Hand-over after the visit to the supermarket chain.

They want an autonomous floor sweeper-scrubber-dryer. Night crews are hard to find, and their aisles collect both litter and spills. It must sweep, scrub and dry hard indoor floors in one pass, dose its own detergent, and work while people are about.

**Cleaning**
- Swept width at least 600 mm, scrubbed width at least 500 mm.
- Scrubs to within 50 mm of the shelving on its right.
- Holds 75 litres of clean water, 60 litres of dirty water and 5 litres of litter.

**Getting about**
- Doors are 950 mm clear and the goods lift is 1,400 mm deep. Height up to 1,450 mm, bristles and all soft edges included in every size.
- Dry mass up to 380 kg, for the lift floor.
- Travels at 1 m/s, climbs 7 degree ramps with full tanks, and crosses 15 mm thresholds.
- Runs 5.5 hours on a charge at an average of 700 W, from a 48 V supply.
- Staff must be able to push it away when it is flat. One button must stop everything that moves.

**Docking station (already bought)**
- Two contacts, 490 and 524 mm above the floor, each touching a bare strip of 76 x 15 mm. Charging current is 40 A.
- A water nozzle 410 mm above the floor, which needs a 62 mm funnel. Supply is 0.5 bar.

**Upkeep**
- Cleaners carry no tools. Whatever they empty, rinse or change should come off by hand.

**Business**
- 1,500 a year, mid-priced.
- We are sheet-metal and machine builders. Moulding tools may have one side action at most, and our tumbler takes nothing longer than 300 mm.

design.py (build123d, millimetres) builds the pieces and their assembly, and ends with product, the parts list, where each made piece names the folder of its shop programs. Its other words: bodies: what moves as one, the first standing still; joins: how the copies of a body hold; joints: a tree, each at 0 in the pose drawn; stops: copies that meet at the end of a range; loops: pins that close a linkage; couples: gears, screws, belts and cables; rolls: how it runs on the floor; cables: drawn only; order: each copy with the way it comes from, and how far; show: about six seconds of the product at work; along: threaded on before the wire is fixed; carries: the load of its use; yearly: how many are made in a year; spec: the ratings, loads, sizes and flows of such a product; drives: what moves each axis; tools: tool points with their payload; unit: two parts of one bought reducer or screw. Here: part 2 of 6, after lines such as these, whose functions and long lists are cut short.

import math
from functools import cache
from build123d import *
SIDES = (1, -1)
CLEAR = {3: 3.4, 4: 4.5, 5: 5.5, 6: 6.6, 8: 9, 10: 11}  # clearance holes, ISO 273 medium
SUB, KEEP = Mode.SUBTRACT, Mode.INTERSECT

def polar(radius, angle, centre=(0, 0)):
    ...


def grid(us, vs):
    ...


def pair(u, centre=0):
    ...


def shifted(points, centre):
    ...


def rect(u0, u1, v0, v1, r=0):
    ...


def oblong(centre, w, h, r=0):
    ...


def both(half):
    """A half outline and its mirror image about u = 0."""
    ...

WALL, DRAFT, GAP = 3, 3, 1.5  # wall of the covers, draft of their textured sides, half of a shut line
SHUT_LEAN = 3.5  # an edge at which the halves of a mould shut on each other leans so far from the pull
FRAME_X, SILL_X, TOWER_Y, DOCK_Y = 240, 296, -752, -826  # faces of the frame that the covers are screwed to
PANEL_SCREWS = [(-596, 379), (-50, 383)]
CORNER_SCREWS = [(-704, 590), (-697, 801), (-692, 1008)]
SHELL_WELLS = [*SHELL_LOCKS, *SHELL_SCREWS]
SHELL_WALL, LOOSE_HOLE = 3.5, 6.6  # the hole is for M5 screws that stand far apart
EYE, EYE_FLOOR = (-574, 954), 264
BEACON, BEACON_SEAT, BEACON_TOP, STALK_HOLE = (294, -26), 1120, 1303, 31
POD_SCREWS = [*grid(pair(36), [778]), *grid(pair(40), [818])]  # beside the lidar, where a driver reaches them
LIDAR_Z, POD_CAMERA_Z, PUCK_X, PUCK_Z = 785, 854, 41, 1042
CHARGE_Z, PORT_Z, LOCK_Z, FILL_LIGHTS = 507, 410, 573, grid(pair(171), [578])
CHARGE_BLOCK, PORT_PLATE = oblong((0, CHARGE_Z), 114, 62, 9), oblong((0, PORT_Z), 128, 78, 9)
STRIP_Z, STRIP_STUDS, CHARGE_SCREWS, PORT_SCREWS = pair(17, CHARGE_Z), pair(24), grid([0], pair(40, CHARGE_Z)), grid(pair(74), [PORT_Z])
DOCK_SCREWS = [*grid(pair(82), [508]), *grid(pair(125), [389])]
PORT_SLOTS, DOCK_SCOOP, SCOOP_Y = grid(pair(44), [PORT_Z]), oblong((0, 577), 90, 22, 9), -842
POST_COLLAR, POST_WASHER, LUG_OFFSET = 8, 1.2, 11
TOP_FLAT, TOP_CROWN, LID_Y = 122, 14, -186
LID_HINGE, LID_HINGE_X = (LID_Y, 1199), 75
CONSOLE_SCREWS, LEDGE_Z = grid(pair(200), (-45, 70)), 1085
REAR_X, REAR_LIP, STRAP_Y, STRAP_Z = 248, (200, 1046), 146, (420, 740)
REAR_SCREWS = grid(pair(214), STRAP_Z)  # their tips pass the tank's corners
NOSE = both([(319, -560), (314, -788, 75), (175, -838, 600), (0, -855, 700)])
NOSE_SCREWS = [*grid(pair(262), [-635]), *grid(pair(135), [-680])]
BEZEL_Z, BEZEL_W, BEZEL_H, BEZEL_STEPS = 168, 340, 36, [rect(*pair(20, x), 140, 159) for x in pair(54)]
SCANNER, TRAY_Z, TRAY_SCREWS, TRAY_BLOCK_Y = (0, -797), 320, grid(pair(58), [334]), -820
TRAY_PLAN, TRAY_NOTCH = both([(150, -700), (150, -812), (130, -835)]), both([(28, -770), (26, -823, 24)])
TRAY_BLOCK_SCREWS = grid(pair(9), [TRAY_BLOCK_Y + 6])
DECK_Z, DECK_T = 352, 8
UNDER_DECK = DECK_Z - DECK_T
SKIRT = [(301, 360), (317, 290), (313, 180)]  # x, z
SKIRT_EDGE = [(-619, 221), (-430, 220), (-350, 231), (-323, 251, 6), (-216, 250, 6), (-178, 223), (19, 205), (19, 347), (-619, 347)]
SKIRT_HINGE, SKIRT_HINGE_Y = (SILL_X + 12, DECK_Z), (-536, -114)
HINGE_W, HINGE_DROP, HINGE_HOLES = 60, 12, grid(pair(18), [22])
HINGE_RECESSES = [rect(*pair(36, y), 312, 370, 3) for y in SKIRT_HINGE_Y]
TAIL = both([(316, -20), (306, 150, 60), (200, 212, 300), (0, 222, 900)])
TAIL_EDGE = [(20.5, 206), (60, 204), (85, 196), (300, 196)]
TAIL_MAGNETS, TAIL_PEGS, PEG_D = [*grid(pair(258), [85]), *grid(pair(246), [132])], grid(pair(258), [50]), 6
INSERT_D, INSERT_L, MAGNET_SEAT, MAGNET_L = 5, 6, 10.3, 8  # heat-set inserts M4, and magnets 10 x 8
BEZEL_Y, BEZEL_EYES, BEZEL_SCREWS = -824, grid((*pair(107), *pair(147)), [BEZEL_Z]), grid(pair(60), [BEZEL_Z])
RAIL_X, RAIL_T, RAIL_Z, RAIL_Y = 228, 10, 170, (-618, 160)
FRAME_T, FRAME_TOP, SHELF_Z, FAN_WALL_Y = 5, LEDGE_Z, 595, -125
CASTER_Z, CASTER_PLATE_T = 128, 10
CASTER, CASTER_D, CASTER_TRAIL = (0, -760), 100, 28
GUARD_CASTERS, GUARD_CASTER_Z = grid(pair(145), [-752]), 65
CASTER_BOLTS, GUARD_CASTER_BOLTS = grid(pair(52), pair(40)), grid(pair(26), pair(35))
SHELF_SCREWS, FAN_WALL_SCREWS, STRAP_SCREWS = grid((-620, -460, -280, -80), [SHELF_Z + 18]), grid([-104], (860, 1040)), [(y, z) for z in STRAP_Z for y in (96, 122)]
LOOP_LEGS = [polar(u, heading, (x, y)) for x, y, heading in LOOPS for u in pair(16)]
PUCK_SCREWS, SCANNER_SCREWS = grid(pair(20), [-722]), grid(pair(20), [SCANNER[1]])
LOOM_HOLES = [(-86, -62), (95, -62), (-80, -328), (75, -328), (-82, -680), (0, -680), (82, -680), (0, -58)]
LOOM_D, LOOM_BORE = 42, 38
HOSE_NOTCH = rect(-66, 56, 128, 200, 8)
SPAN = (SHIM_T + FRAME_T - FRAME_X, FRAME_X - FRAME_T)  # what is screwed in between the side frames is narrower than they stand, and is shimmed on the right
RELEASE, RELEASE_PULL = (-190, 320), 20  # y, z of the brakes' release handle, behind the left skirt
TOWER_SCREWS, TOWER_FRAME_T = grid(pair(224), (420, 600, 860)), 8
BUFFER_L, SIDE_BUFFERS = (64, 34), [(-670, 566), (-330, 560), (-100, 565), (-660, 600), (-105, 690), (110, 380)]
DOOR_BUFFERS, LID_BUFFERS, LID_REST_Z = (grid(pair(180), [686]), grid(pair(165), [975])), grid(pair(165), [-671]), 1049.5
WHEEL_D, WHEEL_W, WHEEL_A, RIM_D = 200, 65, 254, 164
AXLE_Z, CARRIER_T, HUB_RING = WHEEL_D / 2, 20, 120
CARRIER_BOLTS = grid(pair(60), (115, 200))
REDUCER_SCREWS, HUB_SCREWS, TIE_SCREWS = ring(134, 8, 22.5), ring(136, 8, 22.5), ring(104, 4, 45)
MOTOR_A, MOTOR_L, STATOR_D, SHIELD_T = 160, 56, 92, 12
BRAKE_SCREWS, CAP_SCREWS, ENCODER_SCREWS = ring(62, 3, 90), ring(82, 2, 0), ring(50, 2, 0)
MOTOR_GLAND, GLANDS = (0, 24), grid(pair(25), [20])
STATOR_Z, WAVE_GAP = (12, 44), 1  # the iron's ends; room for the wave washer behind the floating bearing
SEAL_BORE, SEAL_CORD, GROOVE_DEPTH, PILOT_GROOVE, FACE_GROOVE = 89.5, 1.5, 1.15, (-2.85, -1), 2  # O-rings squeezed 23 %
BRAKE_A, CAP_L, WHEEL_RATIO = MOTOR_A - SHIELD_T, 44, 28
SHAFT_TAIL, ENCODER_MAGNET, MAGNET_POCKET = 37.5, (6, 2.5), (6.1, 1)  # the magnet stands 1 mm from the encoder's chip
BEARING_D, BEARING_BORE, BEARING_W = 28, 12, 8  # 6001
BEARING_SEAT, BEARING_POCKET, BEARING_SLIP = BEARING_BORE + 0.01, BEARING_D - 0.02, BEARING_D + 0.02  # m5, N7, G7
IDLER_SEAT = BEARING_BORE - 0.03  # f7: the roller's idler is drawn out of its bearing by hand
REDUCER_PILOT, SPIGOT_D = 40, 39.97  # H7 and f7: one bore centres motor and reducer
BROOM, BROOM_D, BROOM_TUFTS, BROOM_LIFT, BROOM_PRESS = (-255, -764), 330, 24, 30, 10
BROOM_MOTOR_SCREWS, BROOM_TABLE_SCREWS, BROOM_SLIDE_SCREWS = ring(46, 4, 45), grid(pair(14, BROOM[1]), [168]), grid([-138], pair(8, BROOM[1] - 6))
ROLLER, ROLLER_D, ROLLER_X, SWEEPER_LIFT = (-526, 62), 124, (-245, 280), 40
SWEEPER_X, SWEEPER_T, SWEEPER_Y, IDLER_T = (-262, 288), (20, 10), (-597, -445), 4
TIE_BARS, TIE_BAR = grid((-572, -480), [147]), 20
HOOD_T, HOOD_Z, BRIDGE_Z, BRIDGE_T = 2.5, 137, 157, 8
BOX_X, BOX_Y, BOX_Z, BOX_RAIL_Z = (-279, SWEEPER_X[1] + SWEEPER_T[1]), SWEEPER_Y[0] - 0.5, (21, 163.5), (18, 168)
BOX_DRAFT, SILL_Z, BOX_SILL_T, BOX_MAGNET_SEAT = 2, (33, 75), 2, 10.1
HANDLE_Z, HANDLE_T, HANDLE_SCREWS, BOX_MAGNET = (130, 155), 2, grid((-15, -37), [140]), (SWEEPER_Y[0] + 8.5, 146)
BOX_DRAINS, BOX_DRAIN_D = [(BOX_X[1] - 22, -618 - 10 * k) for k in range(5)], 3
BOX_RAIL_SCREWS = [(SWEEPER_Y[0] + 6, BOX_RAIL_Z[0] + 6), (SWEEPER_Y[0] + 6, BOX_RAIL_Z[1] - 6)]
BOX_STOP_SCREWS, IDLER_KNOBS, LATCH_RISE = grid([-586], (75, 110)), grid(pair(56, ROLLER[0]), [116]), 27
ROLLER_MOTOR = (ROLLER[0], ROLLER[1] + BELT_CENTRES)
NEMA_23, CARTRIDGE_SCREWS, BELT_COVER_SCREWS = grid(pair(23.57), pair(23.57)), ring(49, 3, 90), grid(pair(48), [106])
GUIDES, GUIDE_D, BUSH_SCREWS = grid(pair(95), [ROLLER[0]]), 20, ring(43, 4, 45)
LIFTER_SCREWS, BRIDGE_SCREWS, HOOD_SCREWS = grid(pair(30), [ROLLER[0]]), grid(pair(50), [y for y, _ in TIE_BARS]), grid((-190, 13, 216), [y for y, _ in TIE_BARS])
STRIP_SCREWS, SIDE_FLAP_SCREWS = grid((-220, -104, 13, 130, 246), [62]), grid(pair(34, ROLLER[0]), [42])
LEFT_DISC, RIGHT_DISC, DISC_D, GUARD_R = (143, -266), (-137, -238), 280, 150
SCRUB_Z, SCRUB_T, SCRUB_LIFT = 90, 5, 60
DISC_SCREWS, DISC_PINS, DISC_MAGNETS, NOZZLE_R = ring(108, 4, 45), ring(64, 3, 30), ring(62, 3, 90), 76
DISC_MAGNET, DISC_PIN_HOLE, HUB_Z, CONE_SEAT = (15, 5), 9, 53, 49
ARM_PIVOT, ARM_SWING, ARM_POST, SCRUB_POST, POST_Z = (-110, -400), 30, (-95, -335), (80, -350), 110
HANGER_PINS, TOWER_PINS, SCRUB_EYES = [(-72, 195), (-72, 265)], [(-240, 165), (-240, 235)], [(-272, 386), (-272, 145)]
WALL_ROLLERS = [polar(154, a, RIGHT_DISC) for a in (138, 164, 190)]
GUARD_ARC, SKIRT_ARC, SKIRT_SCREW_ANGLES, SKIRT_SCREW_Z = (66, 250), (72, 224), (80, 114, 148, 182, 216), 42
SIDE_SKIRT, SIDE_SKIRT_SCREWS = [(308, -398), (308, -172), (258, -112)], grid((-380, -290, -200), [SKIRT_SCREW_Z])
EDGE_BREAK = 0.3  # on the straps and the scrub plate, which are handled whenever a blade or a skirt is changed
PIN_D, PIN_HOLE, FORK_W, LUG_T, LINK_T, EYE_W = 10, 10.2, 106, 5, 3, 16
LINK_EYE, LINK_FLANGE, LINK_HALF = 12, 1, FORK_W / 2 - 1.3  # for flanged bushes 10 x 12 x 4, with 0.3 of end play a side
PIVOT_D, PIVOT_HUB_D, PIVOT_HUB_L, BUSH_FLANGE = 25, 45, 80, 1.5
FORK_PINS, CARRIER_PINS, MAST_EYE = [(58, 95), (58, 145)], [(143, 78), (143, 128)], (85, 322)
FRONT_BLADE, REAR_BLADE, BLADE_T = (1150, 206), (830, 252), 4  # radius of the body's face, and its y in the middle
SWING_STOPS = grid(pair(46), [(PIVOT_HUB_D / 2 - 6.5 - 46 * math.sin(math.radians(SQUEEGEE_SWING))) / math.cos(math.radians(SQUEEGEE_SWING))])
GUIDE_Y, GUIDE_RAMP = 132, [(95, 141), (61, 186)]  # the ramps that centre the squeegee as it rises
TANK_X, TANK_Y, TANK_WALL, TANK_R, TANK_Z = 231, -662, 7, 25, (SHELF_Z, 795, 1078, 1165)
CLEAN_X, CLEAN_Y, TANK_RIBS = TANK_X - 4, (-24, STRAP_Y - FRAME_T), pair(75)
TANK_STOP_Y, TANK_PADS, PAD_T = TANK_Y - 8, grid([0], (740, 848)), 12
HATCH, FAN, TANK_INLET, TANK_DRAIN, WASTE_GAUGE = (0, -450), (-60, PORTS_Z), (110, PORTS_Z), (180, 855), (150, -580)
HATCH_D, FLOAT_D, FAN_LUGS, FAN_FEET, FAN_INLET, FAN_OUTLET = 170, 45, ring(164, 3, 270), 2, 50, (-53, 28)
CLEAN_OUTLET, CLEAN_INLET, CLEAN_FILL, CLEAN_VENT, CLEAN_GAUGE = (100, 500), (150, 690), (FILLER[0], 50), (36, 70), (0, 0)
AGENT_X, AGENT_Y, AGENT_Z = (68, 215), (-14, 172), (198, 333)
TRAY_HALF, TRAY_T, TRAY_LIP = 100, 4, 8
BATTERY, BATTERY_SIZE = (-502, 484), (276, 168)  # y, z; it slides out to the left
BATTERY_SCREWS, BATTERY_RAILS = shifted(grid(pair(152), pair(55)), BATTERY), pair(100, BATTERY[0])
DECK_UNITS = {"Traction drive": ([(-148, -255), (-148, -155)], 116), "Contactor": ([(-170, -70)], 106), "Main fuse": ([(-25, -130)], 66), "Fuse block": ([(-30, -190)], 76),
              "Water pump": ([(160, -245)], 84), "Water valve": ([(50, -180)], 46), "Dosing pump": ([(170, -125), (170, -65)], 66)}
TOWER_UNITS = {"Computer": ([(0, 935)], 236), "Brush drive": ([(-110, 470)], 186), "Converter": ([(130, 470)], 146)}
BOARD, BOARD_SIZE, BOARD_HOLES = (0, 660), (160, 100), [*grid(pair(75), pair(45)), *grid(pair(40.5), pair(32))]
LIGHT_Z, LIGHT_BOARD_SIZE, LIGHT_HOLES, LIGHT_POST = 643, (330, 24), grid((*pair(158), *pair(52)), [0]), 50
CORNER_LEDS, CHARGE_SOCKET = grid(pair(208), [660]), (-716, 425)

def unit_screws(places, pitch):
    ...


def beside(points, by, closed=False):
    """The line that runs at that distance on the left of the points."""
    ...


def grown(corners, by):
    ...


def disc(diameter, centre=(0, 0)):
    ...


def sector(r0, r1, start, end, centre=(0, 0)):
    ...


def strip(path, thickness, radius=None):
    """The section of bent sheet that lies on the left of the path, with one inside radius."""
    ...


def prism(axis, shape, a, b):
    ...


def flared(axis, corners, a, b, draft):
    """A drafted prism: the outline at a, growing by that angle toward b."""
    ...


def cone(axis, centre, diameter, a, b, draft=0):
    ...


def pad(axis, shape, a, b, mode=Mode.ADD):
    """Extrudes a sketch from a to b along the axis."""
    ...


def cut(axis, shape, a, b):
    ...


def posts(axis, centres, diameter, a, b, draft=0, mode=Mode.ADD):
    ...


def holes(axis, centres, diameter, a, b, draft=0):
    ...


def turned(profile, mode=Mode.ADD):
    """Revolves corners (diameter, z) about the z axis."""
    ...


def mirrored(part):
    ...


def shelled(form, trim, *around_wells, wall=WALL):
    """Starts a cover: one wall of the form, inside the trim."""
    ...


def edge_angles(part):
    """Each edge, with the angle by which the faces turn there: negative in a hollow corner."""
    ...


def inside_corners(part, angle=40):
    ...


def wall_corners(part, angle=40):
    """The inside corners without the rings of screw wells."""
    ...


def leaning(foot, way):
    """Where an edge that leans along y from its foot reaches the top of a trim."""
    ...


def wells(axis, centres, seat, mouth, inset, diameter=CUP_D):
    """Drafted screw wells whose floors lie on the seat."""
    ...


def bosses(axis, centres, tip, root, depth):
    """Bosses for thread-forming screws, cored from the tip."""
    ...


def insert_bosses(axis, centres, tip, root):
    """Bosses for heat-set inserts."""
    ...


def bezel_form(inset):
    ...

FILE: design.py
def make_sensor_bezel():
    """The tray of the low sensor row, in the nose's window."""
    with BuildPart() as bezel:
        shelled(bezel_form, flared("z", grown(NOSE, -0.3), 100, 320, -1.2))
        fillet(inside_corners(bezel.part), WALL / 2)
        holes("y", BEZEL_EYES, 16.5, BEZEL_Y + 1, BEZEL_Y - 5)
        holes("y", [(0, BEZEL_Z)], 22.5, BEZEL_Y + 1, BEZEL_Y - 5)
        holes("y", BEZEL_SCREWS, CLEAR[4], BEZEL_Y + 1, BEZEL_Y - 5)
    return bezel.part


@cache
def tray_form(inset):
    box = prism("z", grown(TRAY_PLAN, -inset), 300, 360) & prism("x", [(-850, TRAY_Z + 2 + inset), (-690, TRAY_Z - 2 + inset), (-690, 360), (-850, 360)], -200, 200)
    taper = prism("z", both([(151 - inset, -690), (147 - inset, -850)]), 300, 360)
    return (box & taper).solid().cut(*wells("y", TRAY_SCREWS, TRAY_BLOCK_Y, -850, inset, 9)).solid()


def over_tray():
    """All above the tray's top edge, which falls away from the deck toward the rear."""
    front = TRAY_PLAN[2][1]
    edge = [(y, UNDER_DECK - 0.5 - (y - front) * math.tan(math.radians(SHUT_LEAN))) for y in (-900, -700)]
    return prism("x", [*edge, (-700, 400), (-900, 400)], -200, 200)


def make_scanner_tray():
    with BuildPart() as tray:
        shelled(tray_form, prism("x", rect(-900, -778, 300, DECK_Z), -200, 200))
        add(over_tray(), mode=SUB)
        cut("z", TRAY_NOTCH, 310, 330)
        fillet(wall_corners(tray.part, 35), WALL / 2)
        holes("y", TRAY_SCREWS, CLEAR[4], TRAY_BLOCK_Y + 1, TRAY_BLOCK_Y - 5)
    return tray.part


@cache
def skirt_form(inset):
    return prism("y", [*[p[:2] for p in beside(SKIRT, -inset)], (250, 180), (250, 360)], -700, 100).cut(
        *[flared("x", grown(recess, inset), 307.5 - inset, 330, DRAFT) for recess in HINGE_RECESSES]).solid()


@cache
def make_left_skirt():
    with BuildPart() as skirt:
        shelled(skirt_form, prism("x", SKIRT_EDGE, 280, 330))
        for y in SKIRT_HINGE_Y:
            cut("x", oblong((y, SKIRT_HINGE[1]), HINGE_W + 3, 24, 2), 280, 330)
            insert_bosses("x", [(y + u, SKIRT_HINGE[1] - v) for u, v in HINGE_HOLES], SILL_X + 3, 306.3)
    return skirt.part


def make_right_skirt():
    return mirrored(make_left_skirt())


@cache
def tail_form(inset):
    top = UNDER_DECK - 2
    low = flared("z", grown(TAIL, -inset), 180, 300 - inset, -1.5)
    high = flared("z", grown(both([(313, -20), (300, 118, 30), (200, 196, 60), (0, 198, 900)]), -inset), 290, top - inset, -9)
    return low.fuse(high).solid()


def tail_trim():
    return prism("x", [*TAIL_EDGE, (300, 400), leaning(TAIL_EDGE[0], 1)], -400, 400)


def make_tail_skirt():
    """It hangs under the deck by magnets, with two pegs in the deck, and is pulled down and off to reach the agent boxes."""
    with BuildPart() as tail:
        shelled(tail_form, tail_trim())
        fillet(inside_corners(tail.part), WALL / 2)
        add(flared("z", rect(-236, 236, -50, 175, 20), 360, 320, 1.5), mode=SUB)
        for tip in (UNDER_DECK - 0.5, UNDER_DECK - MAGNET_L - 2.5):
            posts("z", TAIL_MAGNETS, 14, tip, UNDER_DECK - 3.5, 1)
        holes("z", TAIL_MAGNETS, MAGNET_SEAT, UNDER_DECK, UNDER_DECK - MAGNET_L - 0.1, -0.6)
        posts("z", TAIL_PEGS, PEG_D - 0.6, UNDER_DECK + 5, UNDER_DECK - 2.5, 2)
    return tail.part


@cache
def charge_form(inset):
    return flared("y", grown(CHARGE_BLOCK, -0.5 - inset), -849 + inset, -800, 1)


def make_charging_block():
    with BuildPart() as block:
        add(charge_form(0))
        cut("y", rect(-100, 100, 400, 600), DOCK_Y, -790)
        pad("y", oblong((0, CHARGE_Z), 30, 94, 8), DOCK_Y - WALL, DOCK_Y)
        add(charge_form(WALL), mode=SUB)
        fillet(inside_corners(block.part), WALL / 2)
        holes("y", CHARGE_SCREWS, CLEAR[4], DOCK_Y - 5, DOCK_Y + 1)
        holes("y", grid(STRIP_STUDS, STRIP_Z), POST_COLLAR + 0.4, -850, -845)
    return block.part


def make_charging_strip():
    with BuildPart() as contact:
        pad("z", oblong((0, 0), 76, 15, 3), 0, 2)
    return contact.part


@cache
def port_form(inset):
    funnel = [(0, -1), (62, -1), (62, 0), (44, 7), (13, 30), (11.5, 56), (0, 56)]
    wide = [(0, -1), *[(2 * u, v) for u, v, _ in beside([(d / 2, z) for d, z in funnel[1:-1]], -inset)][1:], (0, 56)]
    with BuildPart() as bore:
        turned([(0, -5), (wide[1][0], -5), *wide[1:]])
    mouth = Plane((0, -849, PORT_Z), z_dir=(0, 1, 0)) * bore.part
    return flared("y", grown(PORT_PLATE, -0.5 - inset), -849 + inset, -780, 1).cut(mouth).solid()


def make_water_port():
    """The docking funnel, which ends in a spigot for the fill hose."""
    with BuildPart() as port:
        add(port_form(0))
        add([prism("y", rect(-100, 100, 300, 500), -860, DOCK_Y).fuse(cone("y", (0, PORT_Z), 60, DOCK_Y, -796))], mode=KEEP)
        for side in SIDES:
            pad("y", oblong((side * 68, PORT_Z), 26, 30, 6), DOCK_Y - WALL, DOCK_Y)
        add(port_form(WALL), mode=SUB)
        fillet(inside_corners(port.part, 35).filter_by(Axis.Y, reverse=True, tolerance=DRAFT), WALL / 2)
        holes("y", PORT_SCREWS, CLEAR[4], DOCK_Y - 5, DOCK_Y + 1)
        for centre in PORT_SLOTS:
            cut("y", oblong(centre, 10, 26, 2), -850, -848)
    return port.part


@cache
def latch_form(inset):
    return flared("z", grown(oblong((0, 0), 56, 30, 7), -inset), 28 - inset, -10, 4)


def make_roller_latch():
    """The lime grip by which the idler plate is pulled off."""
    with BuildPart() as grip:
        shelled(latch_form, prism("z", rect(-50, 50, -50, 50), 0, 40))
        fillet(inside_corners(grip.part), WALL / 2)
        bosses("z", grid(pair(18), [0]), 0, 26, 25)
    return grip.part


def belt_cover_outline(by):
    return grown(both([(26, -40, 14), (42, -8, 30), (42, 62, 30), (36, 100, 30), (36, 184, 20)]), by)


@cache
def belt_cover_form(inset):
    return flared("z", belt_cover_outline(-1 - inset), 25 - inset, -10, 2)


def make_belt_cover():
    with BuildPart() as cover:
        add(belt_cover_form(0))
        cut("z", rect(-90, 90, -90, 250), -20, 0)
        pad("z", oblong((0, BELT_COVER_SCREWS[0][1]), 112, 16, 7), 0, WALL)
        add(belt_cover_form(WALL), mode=SUB)
        fillet(inside_corners(cover.part).group_by(Axis.Z)[-1], WALL / 2)
        holes("z", BELT_COVER_SCREWS, CLEAR[4], 0, WALL)
    return cover.part


@cache
def dust_form(inset):
    side = [(BOX_Y + 20, BOX_Z[0] + 10), (-668, BOX_Z[0] + 14, 8), (-693, 112, 20), (-693, BOX_Z[1] - 13, 8), (BOX_Y + 20, BOX_Z[1] - 9)]
    plan = [(x + way * (y - SWEEPER_Y[0]) * math.tan(math.radians(BOX_DRAFT)), y) for x, way, ys in zip(BOX_X, (-1, 1), ((BOX_Y + 20, -700), (-700, BOX_Y + 20))) for y in ys]
    tub = prism("x", grown(side, -inset), -400, 400) & prism("z", grown(plan, -inset), 0, 300)
    return tub.solid().fuse(prism("y", rect(BOX_X[0] + 10, BOX_X[1] - 10, BOX_Z[0] + 20, BOX_Z[1] - 20), BOX_Y + 10, BOX_Y + 40)).solid()


def sill_seat(by=0):
    return prism("y", grown(rect(BOX_X[0] + 1.7, BOX_X[1] - 1.7, *SILL_Z), by), BOX_Y - BOX_SILL_T, BOX_Y)


def on_box_end():
    """The outer face of the dust box's left wall, at the idler side's front edge and the floor."""
    return Plane((BOX_X[1], SWEEPER_Y[0], 0), x_dir=(*polar(1, 90 - BOX_DRAFT), 0), z_dir=(*polar(1, -BOX_DRAFT), 0)).location


def moulded_dust_box():
    """5 litres. Its flange slides in the two rails, and its mouth has a rebate for the sill."""
    with BuildPart() as box:
        add(dust_form(0))
        cut("y", rect(-400, 400, 0, 300), BOX_Y, BOX_Y + 50)
        pad("y", rect(BOX_X[0] + 1, BOX_X[1] - 1, *BOX_Z, 3), BOX_Y - WALL, BOX_Y)
        add(dust_form(WALL), mode=SUB)
        add(sill_seat(), mode=SUB)
    return box.part


def make_dust_box():
    with BuildPart() as box:
        add(moulded_dust_box())
        add([on_box_end() * cone("z", centre, CLEAR[4], -WALL - 1, 1) for centre in HANDLE_SCREWS], mode=SUB)
        holes("z", BOX_DRAINS, BOX_DRAIN_D, BOX_Z[0] + 10, BOX_Z[0] + 20)
    return box.part


def make_box_sill():
    """Keeps the litter in; the roller throws it over."""
    with BuildPart() as sill:
        add(sill_seat())
    return sill.part


def make_box_handle():
    """z = 0 lies on the box. Its tongue stops the box on a magnet, and won't pass the idler side if the box is the wrong way round."""
    with BuildPart() as handle:
        pad("y", strip([(-76, 18), (-50, 18), (-50, 0), (16, 0)], HANDLE_T), *HANDLE_Z)
        holes("z", HANDLE_SCREWS, CLEAR[4], 0, HANDLE_T)
    return handle.part


# ---------------------------------------------------------------- the welded frame


def make_deck():
    with BuildPart() as deck:
        pad("z", both([(215, 184, 40), (288, 112, 40), (SILL_X, 20), (SILL_X, -716, 30), (262, -782, 60), (195, -814, 200), (0, -828, 400)]), UNDER_DECK, DECK_Z)
        cut("z", rect(-22, 22, SCRUB_EYES[0][0] - 56, SCRUB_EYES[0][0] + 20, 4), UNDER_DECK, DECK_Z)
        cut("z", oblong((BROOM_SLIDE_SCREWS[0][0], BROOM[1] - 6), 12, 28, 5), UNDER_DECK, DECK_Z)  # a way for the driver
        cut("z", HOSE_NOTCH, UNDER_DECK, DECK_Z)
        for diameter, centres in ((LOOM_D, LOOM_HOLES), (20, [(0, 0), SCANNER]), (CLEAR[10], GUIDES), (CLEAR[6], LIFTER_SCREWS),
                                  (CLEAR[4], [*NOSE_SCREWS, *SCANNER_SCREWS, *[p for x, _ in TRAY_SCREWS for p in shifted(TRAY_BLOCK_SCREWS, (x, 0))]]), (5, [c for unit in DECK_UNITS.values() for c in unit_screws(*unit)]),
                                  (CLEAR[6], LOOP_LEGS), (PEG_D + 1, TAIL_PEGS)):
            holes("z", centres, diameter, UNDER_DECK, DECK_Z)
    return deck.part


def make_rail():
    with BuildPart() as rail:
        pad("x", [(RAIL_Y[0], UNDER_DECK), (RAIL_Y[0], 296), (-125, 296, 30), (-92, RAIL_Z, 10), (92, RAIL_Z, 10), (RAIL_Y[1], 194, 10), (RAIL_Y[1], UNDER_DECK)], 0, RAIL_T)
        holes("x", shifted(CARRIER_BOLTS, (0, AXLE_Z)), 10, 0, RAIL_T)
        holes("x", [RELEASE], 16.5, 0, RAIL_T)
    return rail.part


def make_bulkhead():
    with BuildPart() as wall:
        pad("y", both([(RAIL_X - RAIL_T, UNDER_DECK), (RAIL_X - RAIL_T, 296), (70, 232)]), RAIL_Y[0], RAIL_Y[0] + 8)
        holes("y", [(-160, 318), (0, 305), (160, 318)], 28, RAIL_Y[0], RAIL_Y[0] + 8)
    return wall.part


def make_gusset():
    top = CASTER_Z + CASTER_PLATE_T
    with BuildPart() as gusset:
        pad("x", [(-792, top), (-702, top), (-702, 214, 8), (RAIL_Y[0], 234), (RAIL_Y[0], UNDER_DECK), (-754, UNDER_DECK), (-754, 250, 10), (-792, 228, 10)], -5, 5)
    return gusset.part


def make_caster_plate():
    """Its front edge backs the bumper."""
    with BuildPart() as plate:
        pad("z", both([(186, -700, 6), (186, -824, 6), (100, -839, 300), (0, -846, 300)]), CASTER_Z, CASTER_Z + CASTER_PLATE_T)
        for diameter, centres in ((10, shifted(CASTER_BOLTS, CASTER)), (8, [p for c in GUARD_CASTERS for p in shifted(GUARD_CASTER_BOLTS, c)]), (5, BROOM_SLIDE_SCREWS)):
            holes("z", centres, diameter, CASTER_Z, CASTER_Z + CASTER_PLATE_T)
    return plate.part


def make_sensor_bracket():
    with BuildPart() as bracket:
        pad("y", both([(168, CASTER_Z + CASTER_PLATE_T), (168, 194, 6)]), BEZEL_Y, BEZEL_Y + 5)
        for diameter, centres in ((25, BEZEL_EYES), (34, [(0, BEZEL_Z)]), (4, BEZEL_SCREWS)):
            holes("y", centres, diameter, BEZEL_Y, BEZEL_Y + 5)
    return bracket.part


def make_cross_member():
    with BuildPart() as bar:
        pad("z", oblong((0, 0), 2 * (RAIL_X - RAIL_T), 56), RAIL_Z, RAIL_Z + 10)
        holes("z", [(0, 0)], CLEAR[10], RAIL_Z, RAIL_Z + 10)
        holes("z", SWING_STOPS, 8, RAIL_Z, RAIL_Z + 10)
    return bar.part


def make_link_hanger():
    with BuildPart() as hanger:
        pad("x", [(-40, UNDER_DECK), (-90, 290, 20), (-90, RAIL_Z + 10, 12), (-10, RAIL_Z + 10), (-10, UNDER_DECK)], 0, LUG_T)
        holes("x", HANGER_PINS, PIN_D, 0, LUG_T)
    return hanger.part


def make_actuator_lug():
    y, z = SCRUB_EYES[0]
    with BuildPart() as lug:
        pad("x", [(y + 50, DECK_Z), (y + 50, z - 14, 10), (y + 14, z + 13, 10), (y - 13, z + 13, 10), (y - 13, z - 10, 8), (y + 20, z - 10), (y + 20, DECK_Z)], 0, LUG_T)
        holes("x", [SCRUB_EYES[0]], PIN_HOLE, 0, LUG_T)
    return lug.part


def make_agent_tray():
    under = AGENT_Z[0] - TRAY_T
    with BuildPart() as tray:
        pad("y", strip([(AGENT_X[0] - 9, AGENT_Z[0] + 24), (AGENT_X[0] - 9, under), (RAIL_X - RAIL_T, under)], TRAY_T), *pair(TRAY_HALF))
    return tray.part


def make_tray_lip():
    """An agent box is lifted over it."""
    with BuildPart() as lip:
        pad("y", oblong((0, TRAY_LIP / 2), 110, TRAY_LIP), *pair(TRAY_T / 2))
    return lip.part


def make_centring_guide():
    """The carrier's cheek runs up its ramp, so that the raised squeegee can't swing into a tyre."""
    (low, high), top = GUIDE_RAMP, AGENT_Z[0] - TRAY_T
    with BuildPart() as guide:
        pad("y", [(high[0], top), high, (*low, 3), (low[0] + 14, low[1], 6), (low[0] + 60, top)], *pair(LUG_T / 2))
    return guide.part


def make_side_frame():
    with BuildPart() as frame:
        pad("x", [(TOWER_Y + FRAME_T, DECK_Z), (STRAP_Y - 4, DECK_Z), (STRAP_Y - 4, 1030, 10), (90, FRAME_TOP, 10), (-560, FRAME_TOP, 20), (-660, 1058, 20), (-712, 1028, 10),
                  (TOWER_Y + FRAME_T, 900)], 0, FRAME_T)
        battery = oblong((BATTERY[0], BATTERY[1] + 1), BATTERY_SIZE[0] + 4, BATTERY_SIZE[1] + 2, 6)
        for window in (battery, rect(-320, -50, 400, 550, 25), rect(-640, -410, 660, 890, 25), rect(-340, -140, 660, 940, 25), rect(-70, 80, 800, 960, 25)):
            cut("x", window, 0, FRAME_T)
        for diameter, centres in ((5, [*SHELL_WELLS, *CORNER_SCREWS, *BATTERY_SCREWS, *SIDE_BUFFERS]), (CLEAR[5], [*SHELF_SCREWS, *FAN_WALL_SCREWS, *STRAP_SCREWS]), (30, [EYE, (-690, 520)]),
                                  (4, [(CHARGE_SOCKET[0], z) for z in pair(28, CHARGE_SOCKET[1])])):
            holes("x", centres, diameter, 0, FRAME_T)
    return frame.part


def make_sill():
    with BuildPart() as sill:
        pad("x", [(-706, DECK_Z), (0, DECK_Z), (0, 398, 8), (-706, 398, 6)], 0, FRAME_T)
        holes("x", PANEL_SCREWS, 5, 0, FRAME_T)
        holes("x", [(y + u, DECK_Z + v) for y in SKIRT_HINGE_Y for u, v in HINGE_HOLES], 4, 0, FRAME_T)
    return sill.part


def make_battery_rail():
    """The loom passes under its arches."""
    half, top = FRAME_X - FRAME_T, BATTERY[1] - BATTERY_SIZE[1] / 2
    with BuildPart() as rail:
        pad("y", rect(-half, half, DECK_Z, top), *pair(FRAME_T / 2))
        for x in pair(110):
            cut("y", oblong((x, DECK_Z), 160, 66, 12), *pair(FRAME_T / 2))
    return rail.part


def make_tower_frame():
    """Leads the caster's load into the side frames, and takes the tower's screws. It is welded from behind."""
    half, (a, b) = FRAME_X - FRAME_T, (TOWER_Y + FRAME_T, TOWER_Y + FRAME_T + TOWER_FRAME_T)
    with BuildPart() as frame:
        pad("y", both([(half, DECK_Z), (half, 900), (half - 23, 900, 6), (half - 23, DECK_Z + 40, 10)]), a, b)
        holes("y", TOWER_SCREWS, 6, a, b)
    return frame.part


def make_tower():
    """It comes off forward with the computer, drives and boards on it."""
    half, back = FRAME_X - FRAME_T, TOWER_Y + FRAME_T
    with BuildPart() as tower:
        pad("y", both([(half + 2, DECK_Z + 14, 6), (half + 2, 900), (180, 1015, 20), (38, 1015, 6), (38, 1025)]), TOWER_Y, back)
        pad("x", strip([(-702, PUCK_Z), (TOWER_Y, PUCK_Z), (TOWER_Y, 1020)], FRAME_T), -38, 38)
        holes("z", PUCK_SCREWS, CLEAR[5], PUCK_Z - FRAME_T, PUCK_Z)
        for window in (rect(-200, -100, 700, 830, 20), rect(100, 200, 700, 830, 20), rect(-40, 40, 540, 590, 15)):
            cut("y", window, TOWER_Y, back)
        for diameter, centres in ((4, [*POD_SCREWS, *CORNER_LEDS]), (CLEAR[4], grid(pair(20), [POD_CAMERA_Z])), (34, [(0, LIDAR_Z)]), (36, [(0, PORT_Z)]), (CLEAR[6], TOWER_SCREWS),
                                  (5, [*DOOR_BUFFERS[0], *DOOR_BUFFERS[1], *[c for unit in TOWER_UNITS.values() for c in unit_screws(*unit)]]),
                                  (3, [*shifted(BOARD_HOLES, BOARD), *shifted(LIGHT_HOLES, (0, LIGHT_Z))])):
            holes("y", centres, diameter, TOWER_Y, back)
    return tower.part


def make_dock_bracket():
    with BuildPart() as bracket:
        pad("z", strip([(-146, TOWER_Y), (-146, DOCK_Y), (146, DOCK_Y), (146, TOWER_Y)], FRAME_T), 372, 560)
        cut("y", oblong((0, CHARGE_Z), 80, 52, 6), DOCK_Y, DOCK_Y + FRAME_T)
        for diameter, centres in ((5, DOCK_SCREWS), (4, [*CHARGE_SCREWS, *PORT_SCREWS]), (44, [(0, PORT_Z)])):
            holes("y", centres, diameter, DOCK_Y, DOCK_Y + FRAME_T)
    return bracket.part


def make_tray_block():
    with BuildPart() as block:
        pad("x", rect(TRAY_BLOCK_Y, TRAY_BLOCK_Y + 12, UNDER_DECK - 16, UNDER_DECK), -15, 15)
        holes("y", [(0, TRAY_SCREWS[0][1])], 4, TRAY_BLOCK_Y, TRAY_BLOCK_Y + 12)
        holes("z", TRAY_BLOCK_SCREWS, 4, UNDER_DECK - 16, UNDER_DECK)
    return block.part


def make_tank_stop():
    with BuildPart() as bar:
        pad("y", oblong((0, TANK_Z[1] - 2), 2 * (FRAME_X - FRAME_T), 150), TANK_STOP_Y - FRAME_T, TANK_STOP_Y)
    return bar.part


def make_lid_rest():
    with BuildPart() as bar:
        pad("z", oblong((0, LID_BUFFERS[0][1]), 2 * (FRAME_X - FRAME_T), 14), LID_REST_Z - 10, LID_REST_Z)
        holes("z", LID_BUFFERS, 5, LID_REST_Z - 10, LID_REST_Z)
    return bar.part


def make_console_ledge():
    with BuildPart() as ledge:
        pad("z", [(0, -70), (0, 70), (-50, 70, 8), (-50, -70, 8)], -FRAME_T, 0)
        holes("z", grid([CONSOLE_SCREWS[-1][0] - FRAME_X + FRAME_T], pair((CONSOLE_SCREWS[1][1] - CONSOLE_SCREWS[0][1]) / 2)), 5, -FRAME_T, 0)
    return ledge.part


def make_beacon_lug():
    with BuildPart() as lug:
        pad("z", [(FRAME_X, BEACON[1] - 16), (BEACON[0] + 16, BEACON[1] - 16, 8), (BEACON[0] + 16, BEACON[1] + 16, 8), (FRAME_X, BEACON[1] + 16)], LEDGE_Z - 5, LEDGE_Z + 3)
        holes("z", [BEACON], 16, LEDGE_Z - 5, LEDGE_Z + 3)
    return lug.part

# ---------------------------------------------------------------- screwed frame pieces and tanks


def make_shelf():
    right, left = SPAN
    with BuildPart() as shelf:
        pad("y", strip([(right, SHELF_Z + 30), (right, SHELF_Z - FRAME_T), (left, SHELF_Z - FRAME_T), (left, SHELF_Z + 30)], FRAME_T), TANK_Y, -62)
        holes("z", grid(pair(110), (-550, -350, -150)), 110, SHELF_Z - FRAME_T, SHELF_Z)
        holes("x", SHELF_SCREWS, 5, -FRAME_X, FRAME_X)
    return shelf.part


def make_tank_strap():
    right, left = SPAN
    with BuildPart() as strap:
        pad("z", strip([(left, 84), (left, STRAP_Y), (right, STRAP_Y), (right, 84)], FRAME_T), -18, 18)
        holes("x", [(y, 0) for y, _ in STRAP_SCREWS[:2]], 5, -FRAME_X, FRAME_X)
        holes("y", [(x, 0) for x, _ in REAR_SCREWS[::2]], 5, STRAP_Y - FRAME_T, STRAP_Y)
    return strap.part


def make_fan_wall():
    (right, left), top, back = SPAN, LID_HINGE[1] - HINGE_DROP, FAN_WALL_Y + FRAME_T
    with BuildPart() as wall:
        pad("z", strip([(right, -90), (right, FAN_WALL_Y), (left, FAN_WALL_Y), (left, -90)], FRAME_T), 810, 1060)
        pad("y", both([(220, 1050), (220, 1076, 6), (180, 1076, 6), (180, 1140, 6), (115, 1160, 6), (115, 1172)]), FAN_WALL_Y, back)
        pad("x", strip([(back, 1168), (back, top), (LID_Y - 12, top)], FRAME_T), -115, 115)
        holes("x", FAN_WALL_SCREWS, 5, -FRAME_X, FRAME_X)
        holes("z", [(x + u, LID_Y + v) for x in pair(LID_HINGE_X) for u, v in HINGE_HOLES], 4, top - FRAME_T, top)
        for diameter, centres in ((4, shifted(FAN_LUGS, FAN)), (74, [FAN]), (66, [TANK_INLET, TANK_DRAIN])):
            holes("y", centres, diameter, FAN_WALL_Y, back)
    return wall.part


def tank_form(side, half, inset):
    with BuildPart() as form:
        pad("x", grown([(*c, TANK_R + 10) for c in side], -inset), -half + inset, half - inset)
        fillet([e for face in form.faces().filter_by(Plane.YZ) for e in face.edges()], TANK_R - inset)
    return form.part


@cache
def clean_tank_form(inset):
    return tank_form([(TANK_Y, TANK_Z[0]), (CLEAN_Y[0], TANK_Z[0]), (CLEAN_Y[0], DECK_Z + 6), (CLEAN_Y[1], DECK_Z + 6), (CLEAN_Y[1], TANK_Z[1]), (TANK_Y, TANK_Z[1])], CLEAN_X, inset)


@cache
def waste_tank_form(inset):
    """The step at the back is air space over the water. Two ribs stiffen the floor against the fan's 15 kPa."""
    side = [(TANK_Y, TANK_Z[1]), (FAN_WALL_Y, TANK_Z[1]), (FAN_WALL_Y, TANK_Z[3]), (-270, TANK_Z[3]), (-310, TANK_Z[2]), (TANK_Y, TANK_Z[2])]
    radius, half = 45 + inset, 160
    with BuildPart() as rib:
        turned([(0, -half - radius), (2 * radius, -half - radius, radius), (2 * radius, half + radius, radius), (0, half + radius)])
    ribs = [Location((x, (TANK_Y + FAN_WALL_Y) / 2, TANK_Z[1] - 23), (90, 0, 0)) * Rot(0, 0, -90) * rib.part for x in TANK_RIBS]
    form = tank_form(side, TANK_X, inset).cut(*ribs).solid()
    floor = form.faces().filter_by(Plane.XY).sort_by(Axis.Z)[0]
    return form.fillet(16 - inset, [e for wire in floor.inner_wires() for e in wire.edges()])


def make_clean_tank():
    """75 litres."""
    with BuildPart() as tank:
        add(clean_tank_form(0))
        add(clean_tank_form(TANK_WALL), mode=SUB)
        holes("z", [CLEAN_FILL, CLEAN_GAUGE, CLEAN_VENT], 25, TANK_Z[1] - 10, TANK_Z[1] + 1)
        holes("y", [CLEAN_OUTLET], 16, CLEAN_Y[0] - 5, CLEAN_Y[0] + 10)
        holes("y", [CLEAN_INLET], 16, TANK_Y - 5, TANK_Y + 10)
    return tank.part


def make_tank_pad():
    """Presses a tank back against its straps or the fan wall, whatever its moulded length."""
    with BuildPart() as foam:
        pad("z", oblong((0, 0), 300, 30, 5), 0, PAD_T)
    return foam.part


def make_waste_tank():
    """60 litres."""
    with BuildPart() as tank:
        add(waste_tank_form(0))
        add(waste_tank_form(TANK_WALL), mode=SUB)
        holes("z", [HATCH], HATCH_D, TANK_Z[2] - 10, TANK_Z[2] + 1)
        holes("z", [WASTE_GAUGE], 25, TANK_Z[2] - 10, TANK_Z[2] + 1)
        for diameter, centre in ((FLOAT_D, FAN), (40, TANK_INLET), (25, TANK_DRAIN)):
            holes("y", [centre], diameter, FAN_WALL_Y - 10, FAN_WALL_Y + 1)
    return tank.part


# ---------------------------------------------------------------- wheel drives; z runs outward along the axle


def make_wheel_carrier():
    with BuildPart() as carrier:
        pad("z", both([(45, -78, 20), (88, -30, 30), (88, 225, 12)]), 0, CARRIER_T)
        for diameter, centres in ((REDUCER_PILOT, [(0, 0)]), (CLEAR[6], REDUCER_SCREWS), (5, TIE_SCREWS), (CLEAR[10], CARRIER_BOLTS)):
            holes("z", centres, diameter, 0, CARRIER_T)
    return carrier.part


def motor_section():
    """The finned extrusion, with four ribs for the tie screws."""
    corners = []
    for quarter in range(45, 405, 90):
        corners += [polar(50, quarter - 9), polar(59, quarter - 5), polar(59, quarter + 5), polar(50, quarter + 9)]
        for fin in range(quarter + 17, quarter + 80, 14):
            corners += [polar(50, fin - 2.2), polar(58, fin - 1.2), polar(58, fin + 1.2), polar(50, fin + 2.2)]
    return corners


def make_motor_housing():
    """The stator goes in up to the step."""
    step = STATOR_Z[1]
    with BuildPart() as housing:
        pad("z", motor_section(), 0, MOTOR_L)
        turned([(0, 0), (STATOR_D + 1, 0), (STATOR_D, 0.5), (STATOR_D, step), (STATOR_D - 2, step), (STATOR_D - 2, MOTOR_L - 5), (STATOR_D, MOTOR_L - 5), (STATOR_D, MOTOR_L - 0.5),
                (STATOR_D + 1, MOTOR_L), (0, MOTOR_L)], SUB)
        holes("z", TIE_SCREWS, CLEAR[5], 0, MOTOR_L)
    return housing.part


def turned_end_shield():
    """Both ends of the motor; z = 0 lies on the housing. One O-ring sits in the pilot."""
    pilot, root, (a, b) = STATOR_D - 0.06, STATOR_D - 2 * GROOVE_DEPTH, PILOT_GROOVE
    with BuildPart() as shield:
        turned([(BEARING_D + 1, -4), (pilot - 1, -4), (pilot, -3.5), (pilot, a), (root, a), (root, b), (pilot, b), (pilot, 0), (116, 0), (116, SHIELD_T), (SPIGOT_D, SHIELD_T),
                (SPIGOT_D, SHIELD_T + 3.5), (39, SHIELD_T + 4), (23, SHIELD_T + 4), (23, BEARING_W - 4), (BEARING_SLIP, BEARING_W - 4), (BEARING_SLIP, -3.5)])
        holes("z", TIE_SCREWS, CLEAR[5], 0, SHIELD_T)
        holes("z", [*BRAKE_SCREWS, *CAP_SCREWS], 4, -4, SHIELD_T)
        holes("z", [(0, -38)], 9, -4, SHIELD_T)
    return shield.part


def make_end_shield():
    """The O-ring in its face seals the cap, or the carrier."""
    with BuildPart() as shield:
        add(turned_end_shield())
        turned(rect(*pair(FACE_GROOVE, SEAL_BORE + SEAL_CORD), SHIELD_T - GROOVE_DEPTH, SHIELD_T), SUB)
    return shield.part


def make_motor_shaft():
    """z = 0 at the housing's inner end. Brake disc, bearings and rotor go on up to shoulders, and the magnet lies in a pocket."""
    inner, outer, rotor = 4 + WAVE_GAP, MOTOR_L - 4, STATOR_Z[1]
    end, (pocket, depth) = -SHAFT_TAIL, MAGNET_POCKET
    with BuildPart() as shaft:
        turned([(0, end + depth), (pocket, end + depth), (pocket, end), (9, end), (10, end + 0.5), (10, -20), (11.5, -20), (11.5, -4),
                (BEARING_SEAT, -3.5), (BEARING_SEAT, inner), (15, inner), (16, inner + 0.5), (16, rotor),
                (19, rotor), (19, outer - 2), (16, outer - 2), (16, outer - 0.5), (15, outer), (BEARING_SEAT, outer), (BEARING_SEAT, MOTOR_L + 4.5), (11, MOTOR_L + 5), (10, MOTOR_L + 5),
                (10, 107.5), (9, 108), (0, 108)])
    return shaft.part


def make_motor_cap():
    with BuildPart() as cap:
        turned([(0, CAP_L), (92, CAP_L), (94, CAP_L - 1), (94, 0), (88, 0), (88, CAP_L - 5), (0, CAP_L - 5)])
        holes("z", CAP_SCREWS, CLEAR[4], CAP_L - 5, CAP_L)
        holes("z", GLANDS, 12, CAP_L - 5, CAP_L)
        holes("z", [MOTOR_GLAND], 20, CAP_L - 5, CAP_L)
    return cap.part


def make_rim():
    with BuildPart() as rim:
        turned([(151, 0), (RIM_D - 2, 0), (RIM_D, 1), (RIM_D, 59), (RIM_D - 2, 60), (100.1, 60), (100.1, 50), (150, 50), (150, 0.5)])
        holes("z", HUB_SCREWS, CLEAR[6], 50, 60)
    return rim.part


def make_hub_cover():
    with BuildPart() as cover:
        pad("z", disc(158), 0, 2)
        turned(rect(*pair(0.3, HUB_RING), 1.7, 2), SUB)
        holes("z", HUB_SCREWS, CLEAR[6], 0, 2)
    return cover.part


# ---------------------------------------------------------------- pivots, links and pins


def make_pivot_hub():
    with BuildPart() as hub:
        turned([(29, 0), (PIVOT_HUB_D - 1, 0), (PIVOT_HUB_D, 0.5), (PIVOT_HUB_D, PIVOT_HUB_L - 0.5), (PIVOT_HUB_D - 1, PIVOT_HUB_L), (29, PIVOT_HUB_L), (28, PIVOT_HUB_L - 0.5), (28, 0.5)])
    return hub.part


def make_pivot_post():
    shank, length = PIVOT_D - 0.06, PIVOT_HUB_L + 2 * BUSH_FLANGE + 0.4
    with BuildPart() as post:
        turned([(10, 0), (shank - 1, 0), (shank, 0.5), (shank, length), (35, length), (35, length + 4.5), (34, length + 5), (0, length + 5), (0, 28), (10, 28)])
    return post.part


def clip_end(grip):
    """A pin from z = 0 to the groove for its DIN 6799 clip."""
    shank = PIN_D - 0.05
    return [(shank, 0), (shank, grip), (8, grip), (8, grip + 1.1), (shank, grip + 1.1), (shank, grip + 3.5), (shank - 1, grip + 4), (0, grip + 4)]


def clevis_pin(grip):
    with BuildPart() as pin:
        turned([(0, -3), (15, -3), (16, -2.5), (16, 0), *clip_end(grip)])
    return pin.part


def make_link_pin():
    return clevis_pin(FORK_W + 2 * LUG_T + 0.6)


def make_eye_pin():
    return clevis_pin(EYE_W + 1 + 2 * LUG_T + 0.6)


def make_eye_post():
    foot = SCRUB_Z + SCRUB_T - POST_Z
    with BuildPart() as post:
        turned([(0, foot - SCRUB_T), (9, foot - SCRUB_T), (10, foot - SCRUB_T + 0.5), (10, foot), (18, foot), (18, 0), *clip_end(EYE_W + 0.4)])
    return post.part


def channel_link(length):
    """y runs from pin to pin."""
    half = LINK_HALF
    with BuildPart() as link:
        pad("y", strip([(half, 0), (half, 19), (-half, 19), (-half, 0)], LINK_T), 17, length - 34)
        for side in SIDES:
            pad("x", rect(-11, length + 11, -11, 11, 11), side * (half - LINK_T), side * half)
        holes("x", [(0, 0), (length, 0)], LINK_EYE, -FORK_W, FORK_W)
    return link.part


def make_scrub_link():
    return channel_link(math.dist(HANGER_PINS[0], TOWER_PINS[0]))


def make_squeegee_link():
    return channel_link(math.dist(FORK_PINS[0], CARRIER_PINS[0]))


# ---------------------------------------------------------------- scrub deck, at its working height


def disc_seat(centre, nozzle):
    for diameter, centres in ((50.4, [centre]), (5, shifted(DISC_SCREWS, centre)), (10, [nozzle])):
        holes("z", centres, diameter, SCRUB_Z, SCRUB_Z + SCRUB_T)


NOZZLES = [polar(NOZZLE_R, 90, LEFT_DISC), polar(NOZZLE_R, 110, RIGHT_DISC)]


def make_scrub_plate():
    return edges_broken(scrub_plate_blank())


def scrub_plate_blank():
    top, (edge, front), (_, back) = SCRUB_Z + SCRUB_T, *SIDE_SKIRT[:2]
    with BuildPart() as plate:
        pad("z", [(-60, -418, 8), (edge - 14, -418, 8), (edge - 14, front), (edge - 14, back - 12), (edge - 14, -180), (215, -112, 40), (60, -112, 40), (-60, -200, 20)], SCRUB_Z, top)
        pad("y", strip([(edge, 28), (edge, top), (edge - 30, top)], SCRUB_T), front, back - 12)
        disc_seat(LEFT_DISC, NOZZLES[0])
        holes("z", [SCRUB_POST], PIN_HOLE, SCRUB_Z, top)
        holes("x", SIDE_SKIRT_SCREWS, 5, edge - SCRUB_T, edge)
    return plate.part


def make_scrub_cheek():
    with BuildPart() as cheek:
        pad("x", [(-294, SCRUB_Z + SCRUB_T), (-215, SCRUB_Z + SCRUB_T), (-224, 250, 12), (-256, 250, 12), (-294, 160, 20)], 0, LUG_T)
        holes("x", [*TOWER_PINS, SCRUB_EYES[1]], PIN_D, 0, LUG_T)
    return cheek.part


def make_scrub_beam():
    nose, top = ARM_PIVOT[0] + PIVOT_HUB_D / 2, SCRUB_Z + SCRUB_T
    with BuildPart() as beam:
        pad("y", [(nose, top + 12), (-60, top + 12), (-60, top), (200, top), (200, top + 20, 6), (0, top + 72, 40), (nose, top + 72)], *pair(4, ARM_PIVOT[1]))
    return beam.part


def make_swing_arm():
    top = SCRUB_Z + SCRUB_T
    with BuildPart() as arm:
        pad("z", disc(2 * GUARD_R + 8, RIGHT_DISC), SCRUB_Z, top)
        pad("z", [(ARM_PIVOT[0] - 50, -370), (ARM_PIVOT[0] - 22, -422, 20), (ARM_PIVOT[0] + 22, -422, 20), (ARM_PIVOT[0] + 40, -360)], SCRUB_Z, top)
        posts("z", WALL_ROLLERS, 26, SCRUB_Z, top)
        cut("z", rect(-66, 50, -450, -50), SCRUB_Z, top)
        disc_seat(RIGHT_DISC, NOZZLES[1])
        for diameter, centres in ((CLEAR[10], [ARM_PIVOT]), (PIN_HOLE, [ARM_POST]), (6, WALL_ROLLERS)):
            holes("z", centres, diameter, SCRUB_Z, top)
    return arm.part


def radial_holes(angles, diameter, z, r0, r1, centre=(0, 0)):
    add([Solid.make_cylinder(diameter / 2, r1 - r0, Plane((*polar(r0, a, centre), z), z_dir=(*polar(1, a), 0))) for a in angles], mode=SUB)


def rolled_band(radius, thickness, arc, z0, z1, hole):
    with BuildPart() as band:
        pad("z", sector(radius, radius + thickness, *arc), z0, z1)
        radial_holes(SKIRT_SCREW_ANGLES, hole, SKIRT_SCREW_Z, radius - 2, radius + thickness + 2)
    return band.part


def edges_broken(blank):
    """A cut piece after brushing."""
    with BuildPart() as piece:
        add(blank)
        chamfer([edge for edge, turn in edge_angles(piece.part) if turn > 45 and edge.length > 20 and not edge.is_closed], EDGE_BREAK)
    return piece.part


def make_disc_guard():
    return rolled_band(GUARD_R - 3 - SCRUB_T, SCRUB_T, GUARD_ARC, 28, SCRUB_Z, 5)


def make_edge_skirt():
    return rolled_band(GUARD_R - 3, BLADE_T, SKIRT_ARC, 1, 68, CLEAR[5])


def make_edge_strap():
    return edges_broken(edge_strap_blank())


def edge_strap_blank():
    return rolled_band(GUARD_R - 3 + BLADE_T, 1.5, SKIRT_ARC, 26, 54, CLEAR[5])


def side_band(offset, thickness, z0, z1):
    with BuildPart() as band:
        pad("z", strip([p[:2] for p in beside(SIDE_SKIRT, -offset - thickness)], thickness, 20 + offset), z0, z1)
        holes("x", SIDE_SKIRT_SCREWS, CLEAR[5], 300, 320)
    return band.part


def make_side_skirt():
    return side_band(0, BLADE_T, 1, 68)


def make_side_strap():
    return edges_broken(side_strap_blank())


def side_strap_blank():
    return side_band(BLADE_T, 1.5, 26, 54)


def make_disc_hub():
    """Takes the brush by three pins and three magnets. DIN 6885 keyway, 6 wide."""
    with BuildPart() as hub:
        turned([(21, 0), (89, 0), (90, 0.5), (90, 11.5), (89, 12), (40, 12), (40, 29.5), (39, 30), (21, 30), (20, 29.5), (20, 0.5)])
        cut("z", rect(0, 12.8, -3, 3), 0, 30)
        holes("z", DISC_PINS, 7.98, 0, 12)
        holes("z", DISC_MAGNETS, DISC_MAGNET[0] + 0.1, 0, DISC_MAGNET[1])
    return hub.part


def make_brush_cone():
    """Leads the brush's bore onto the hub from 8 mm aside, and is the washer of the hub's screw. z = 0 lies on the hub."""
    seat = CONE_SEAT - HUB_Z
    with BuildPart() as spigot:
        turned([(CLEAR[8], 0), (39.6, 0), (39.6, seat), (24, -14), (15, -14), (15, seat), (CLEAR[8], seat)])
    return spigot.part


# ---------------------------------------------------------------- sweeper and broom


def sweeper_plate(top, a, b):
    front, back = SWEEPER_Y
    pad("x", [(front, BOX_RAIL_Z[0], 5), (back - 20, BOX_RAIL_Z[0], 6), (back, 40, 6), (back, 125, 10), (back - 14, 178, 10), *top, (front, 178, 6)], a, b)
    holes("x", TIE_BARS, CLEAR[8], a, b)
    holes("x", BOX_RAIL_SCREWS, CLEAR[5], a, b)


def make_drive_plate():
    """The motor's holes are wide, so that it can be shifted to tension the belt."""
    a, b = SWEEPER_X[0] - SWEEPER_T[0], SWEEPER_X[0]
    with BuildPart() as plate:
        sweeper_plate([(ROLLER[0] + 42, 178, 6), (ROLLER[0] + 42, 256, 8), (ROLLER[0] - 42, 256, 8), (ROLLER[0] - 42, 178, 6)], a, b)
        for diameter, centres in ((36.4, [ROLLER]), (40, [ROLLER_MOTOR]), (LOOSE_HOLE, shifted(NEMA_23, ROLLER_MOTOR)), (5, BOX_STOP_SCREWS),
                                  (4, [*shifted([*CARTRIDGE_SCREWS, *BELT_COVER_SCREWS], ROLLER), *SIDE_FLAP_SCREWS])):
            holes("x", centres, diameter, a, b)
    return plate.part


def make_idler_side():
    a, b = SWEEPER_X[1], SWEEPER_X[1] + SWEEPER_T[1]
    with BuildPart() as plate:
        sweeper_plate([], a, b)
        cut("x", disc(ROLLER_D + 3, ROLLER), a, b)
        holes("x", IDLER_KNOBS, 6, a, b)
        holes("x", [BOX_MAGNET], BOX_MAGNET_SEAT, a, b)
    return plate.part


def make_idler_plate():
    a = SWEEPER_X[1] + SWEEPER_T[1]
    with BuildPart() as plate:
        pad("x", rect(*pair(69, ROLLER[0]), 34, 128, 10), a, a + IDLER_T)
        for diameter, centres in ((CLEAR[6], [ROLLER, *IDLER_KNOBS]), (CLEAR[4], shifted(grid(pair(18), [LATCH_RISE]), ROLLER)), (4, SIDE_FLAP_SCREWS)):
            holes("x", centres, diameter, a, a + IDLER_T)
    return plate.part


def make_idler_pin():
    with BuildPart() as pin:
        turned([(6, 0), (23, 0), (24, 0.5), (24, 14), (16, 14), (16, 18), (IDLER_SEAT, 18), (IDLER_SEAT, 26.5), (11, 27), (0, 27), (0, 15), (6, 15)])
    return pin.part


def make_tie_bar():
    with BuildPart() as bar:
        pad("x", oblong((0, 0), TIE_BAR, TIE_BAR), *SWEEPER_X)
        for end, way in zip(SWEEPER_X, (1, -1)):
            holes("x", [(0, 0)], 8, end, end + way * 24)
        holes("z", [(x, 0) for x, _ in (*HOOD_SCREWS[::2], *BRIDGE_SCREWS[::2])], 5, *pair(TIE_BAR / 2))
    return bar.part


BOX_RAIL_SECTION = [(12, 0), (12, 12), (0, 12), (0, 3), (-4, 3), (-4, 10), (-16, 10), (-16, 9), (-5, 0)]  # its nose lifts the sweeper over a threshold


def make_box_rail():
    half = (SWEEPER_X[1] - SWEEPER_X[0]) / 2
    with BuildPart() as rail:
        pad("x", BOX_RAIL_SECTION, -half, half)
        for side in SIDES:
            holes("x", [(6, 6)], 5, side * half, side * (half - 17))
    return rail.part


def make_box_stop():
    b = SWEEPER_X[0] - SWEEPER_T[0]
    with BuildPart() as stop:
        pad("x", [(-576, 64, 5), (-576, 121, 5), (-650, 121, 10), (-650, 92, 10)], b - 3, b)
        holes("x", BOX_STOP_SCREWS, CLEAR[5], b - 3, b)
    return stop.part


def make_hood():
    back = SWEEPER_Y[1] + HOOD_T
    with BuildPart() as hood:
        pad("x", strip([(back, 50), (back, 112), (back - 25, HOOD_Z), (-584, HOOD_Z)], HOOD_T), SWEEPER_X[0] + 0.5, SWEEPER_X[1] - 0.5)
        holes("z", HOOD_SCREWS, CLEAR[5], HOOD_Z - HOOD_T, HOOD_Z)
        holes("z", [(0, ROLLER[0])], 20, HOOD_Z - HOOD_T, HOOD_Z)
        holes("y", STRIP_SCREWS, CLEAR[4], back - HOOD_T, back)
    return hood.part


def cross_band(x, z, y0, y1, hole):
    with BuildPart() as band:
        pad("y", rect(*x, *z, 2), y0, y1)
        holes("y", STRIP_SCREWS, hole, y0, y1)
    return band.part
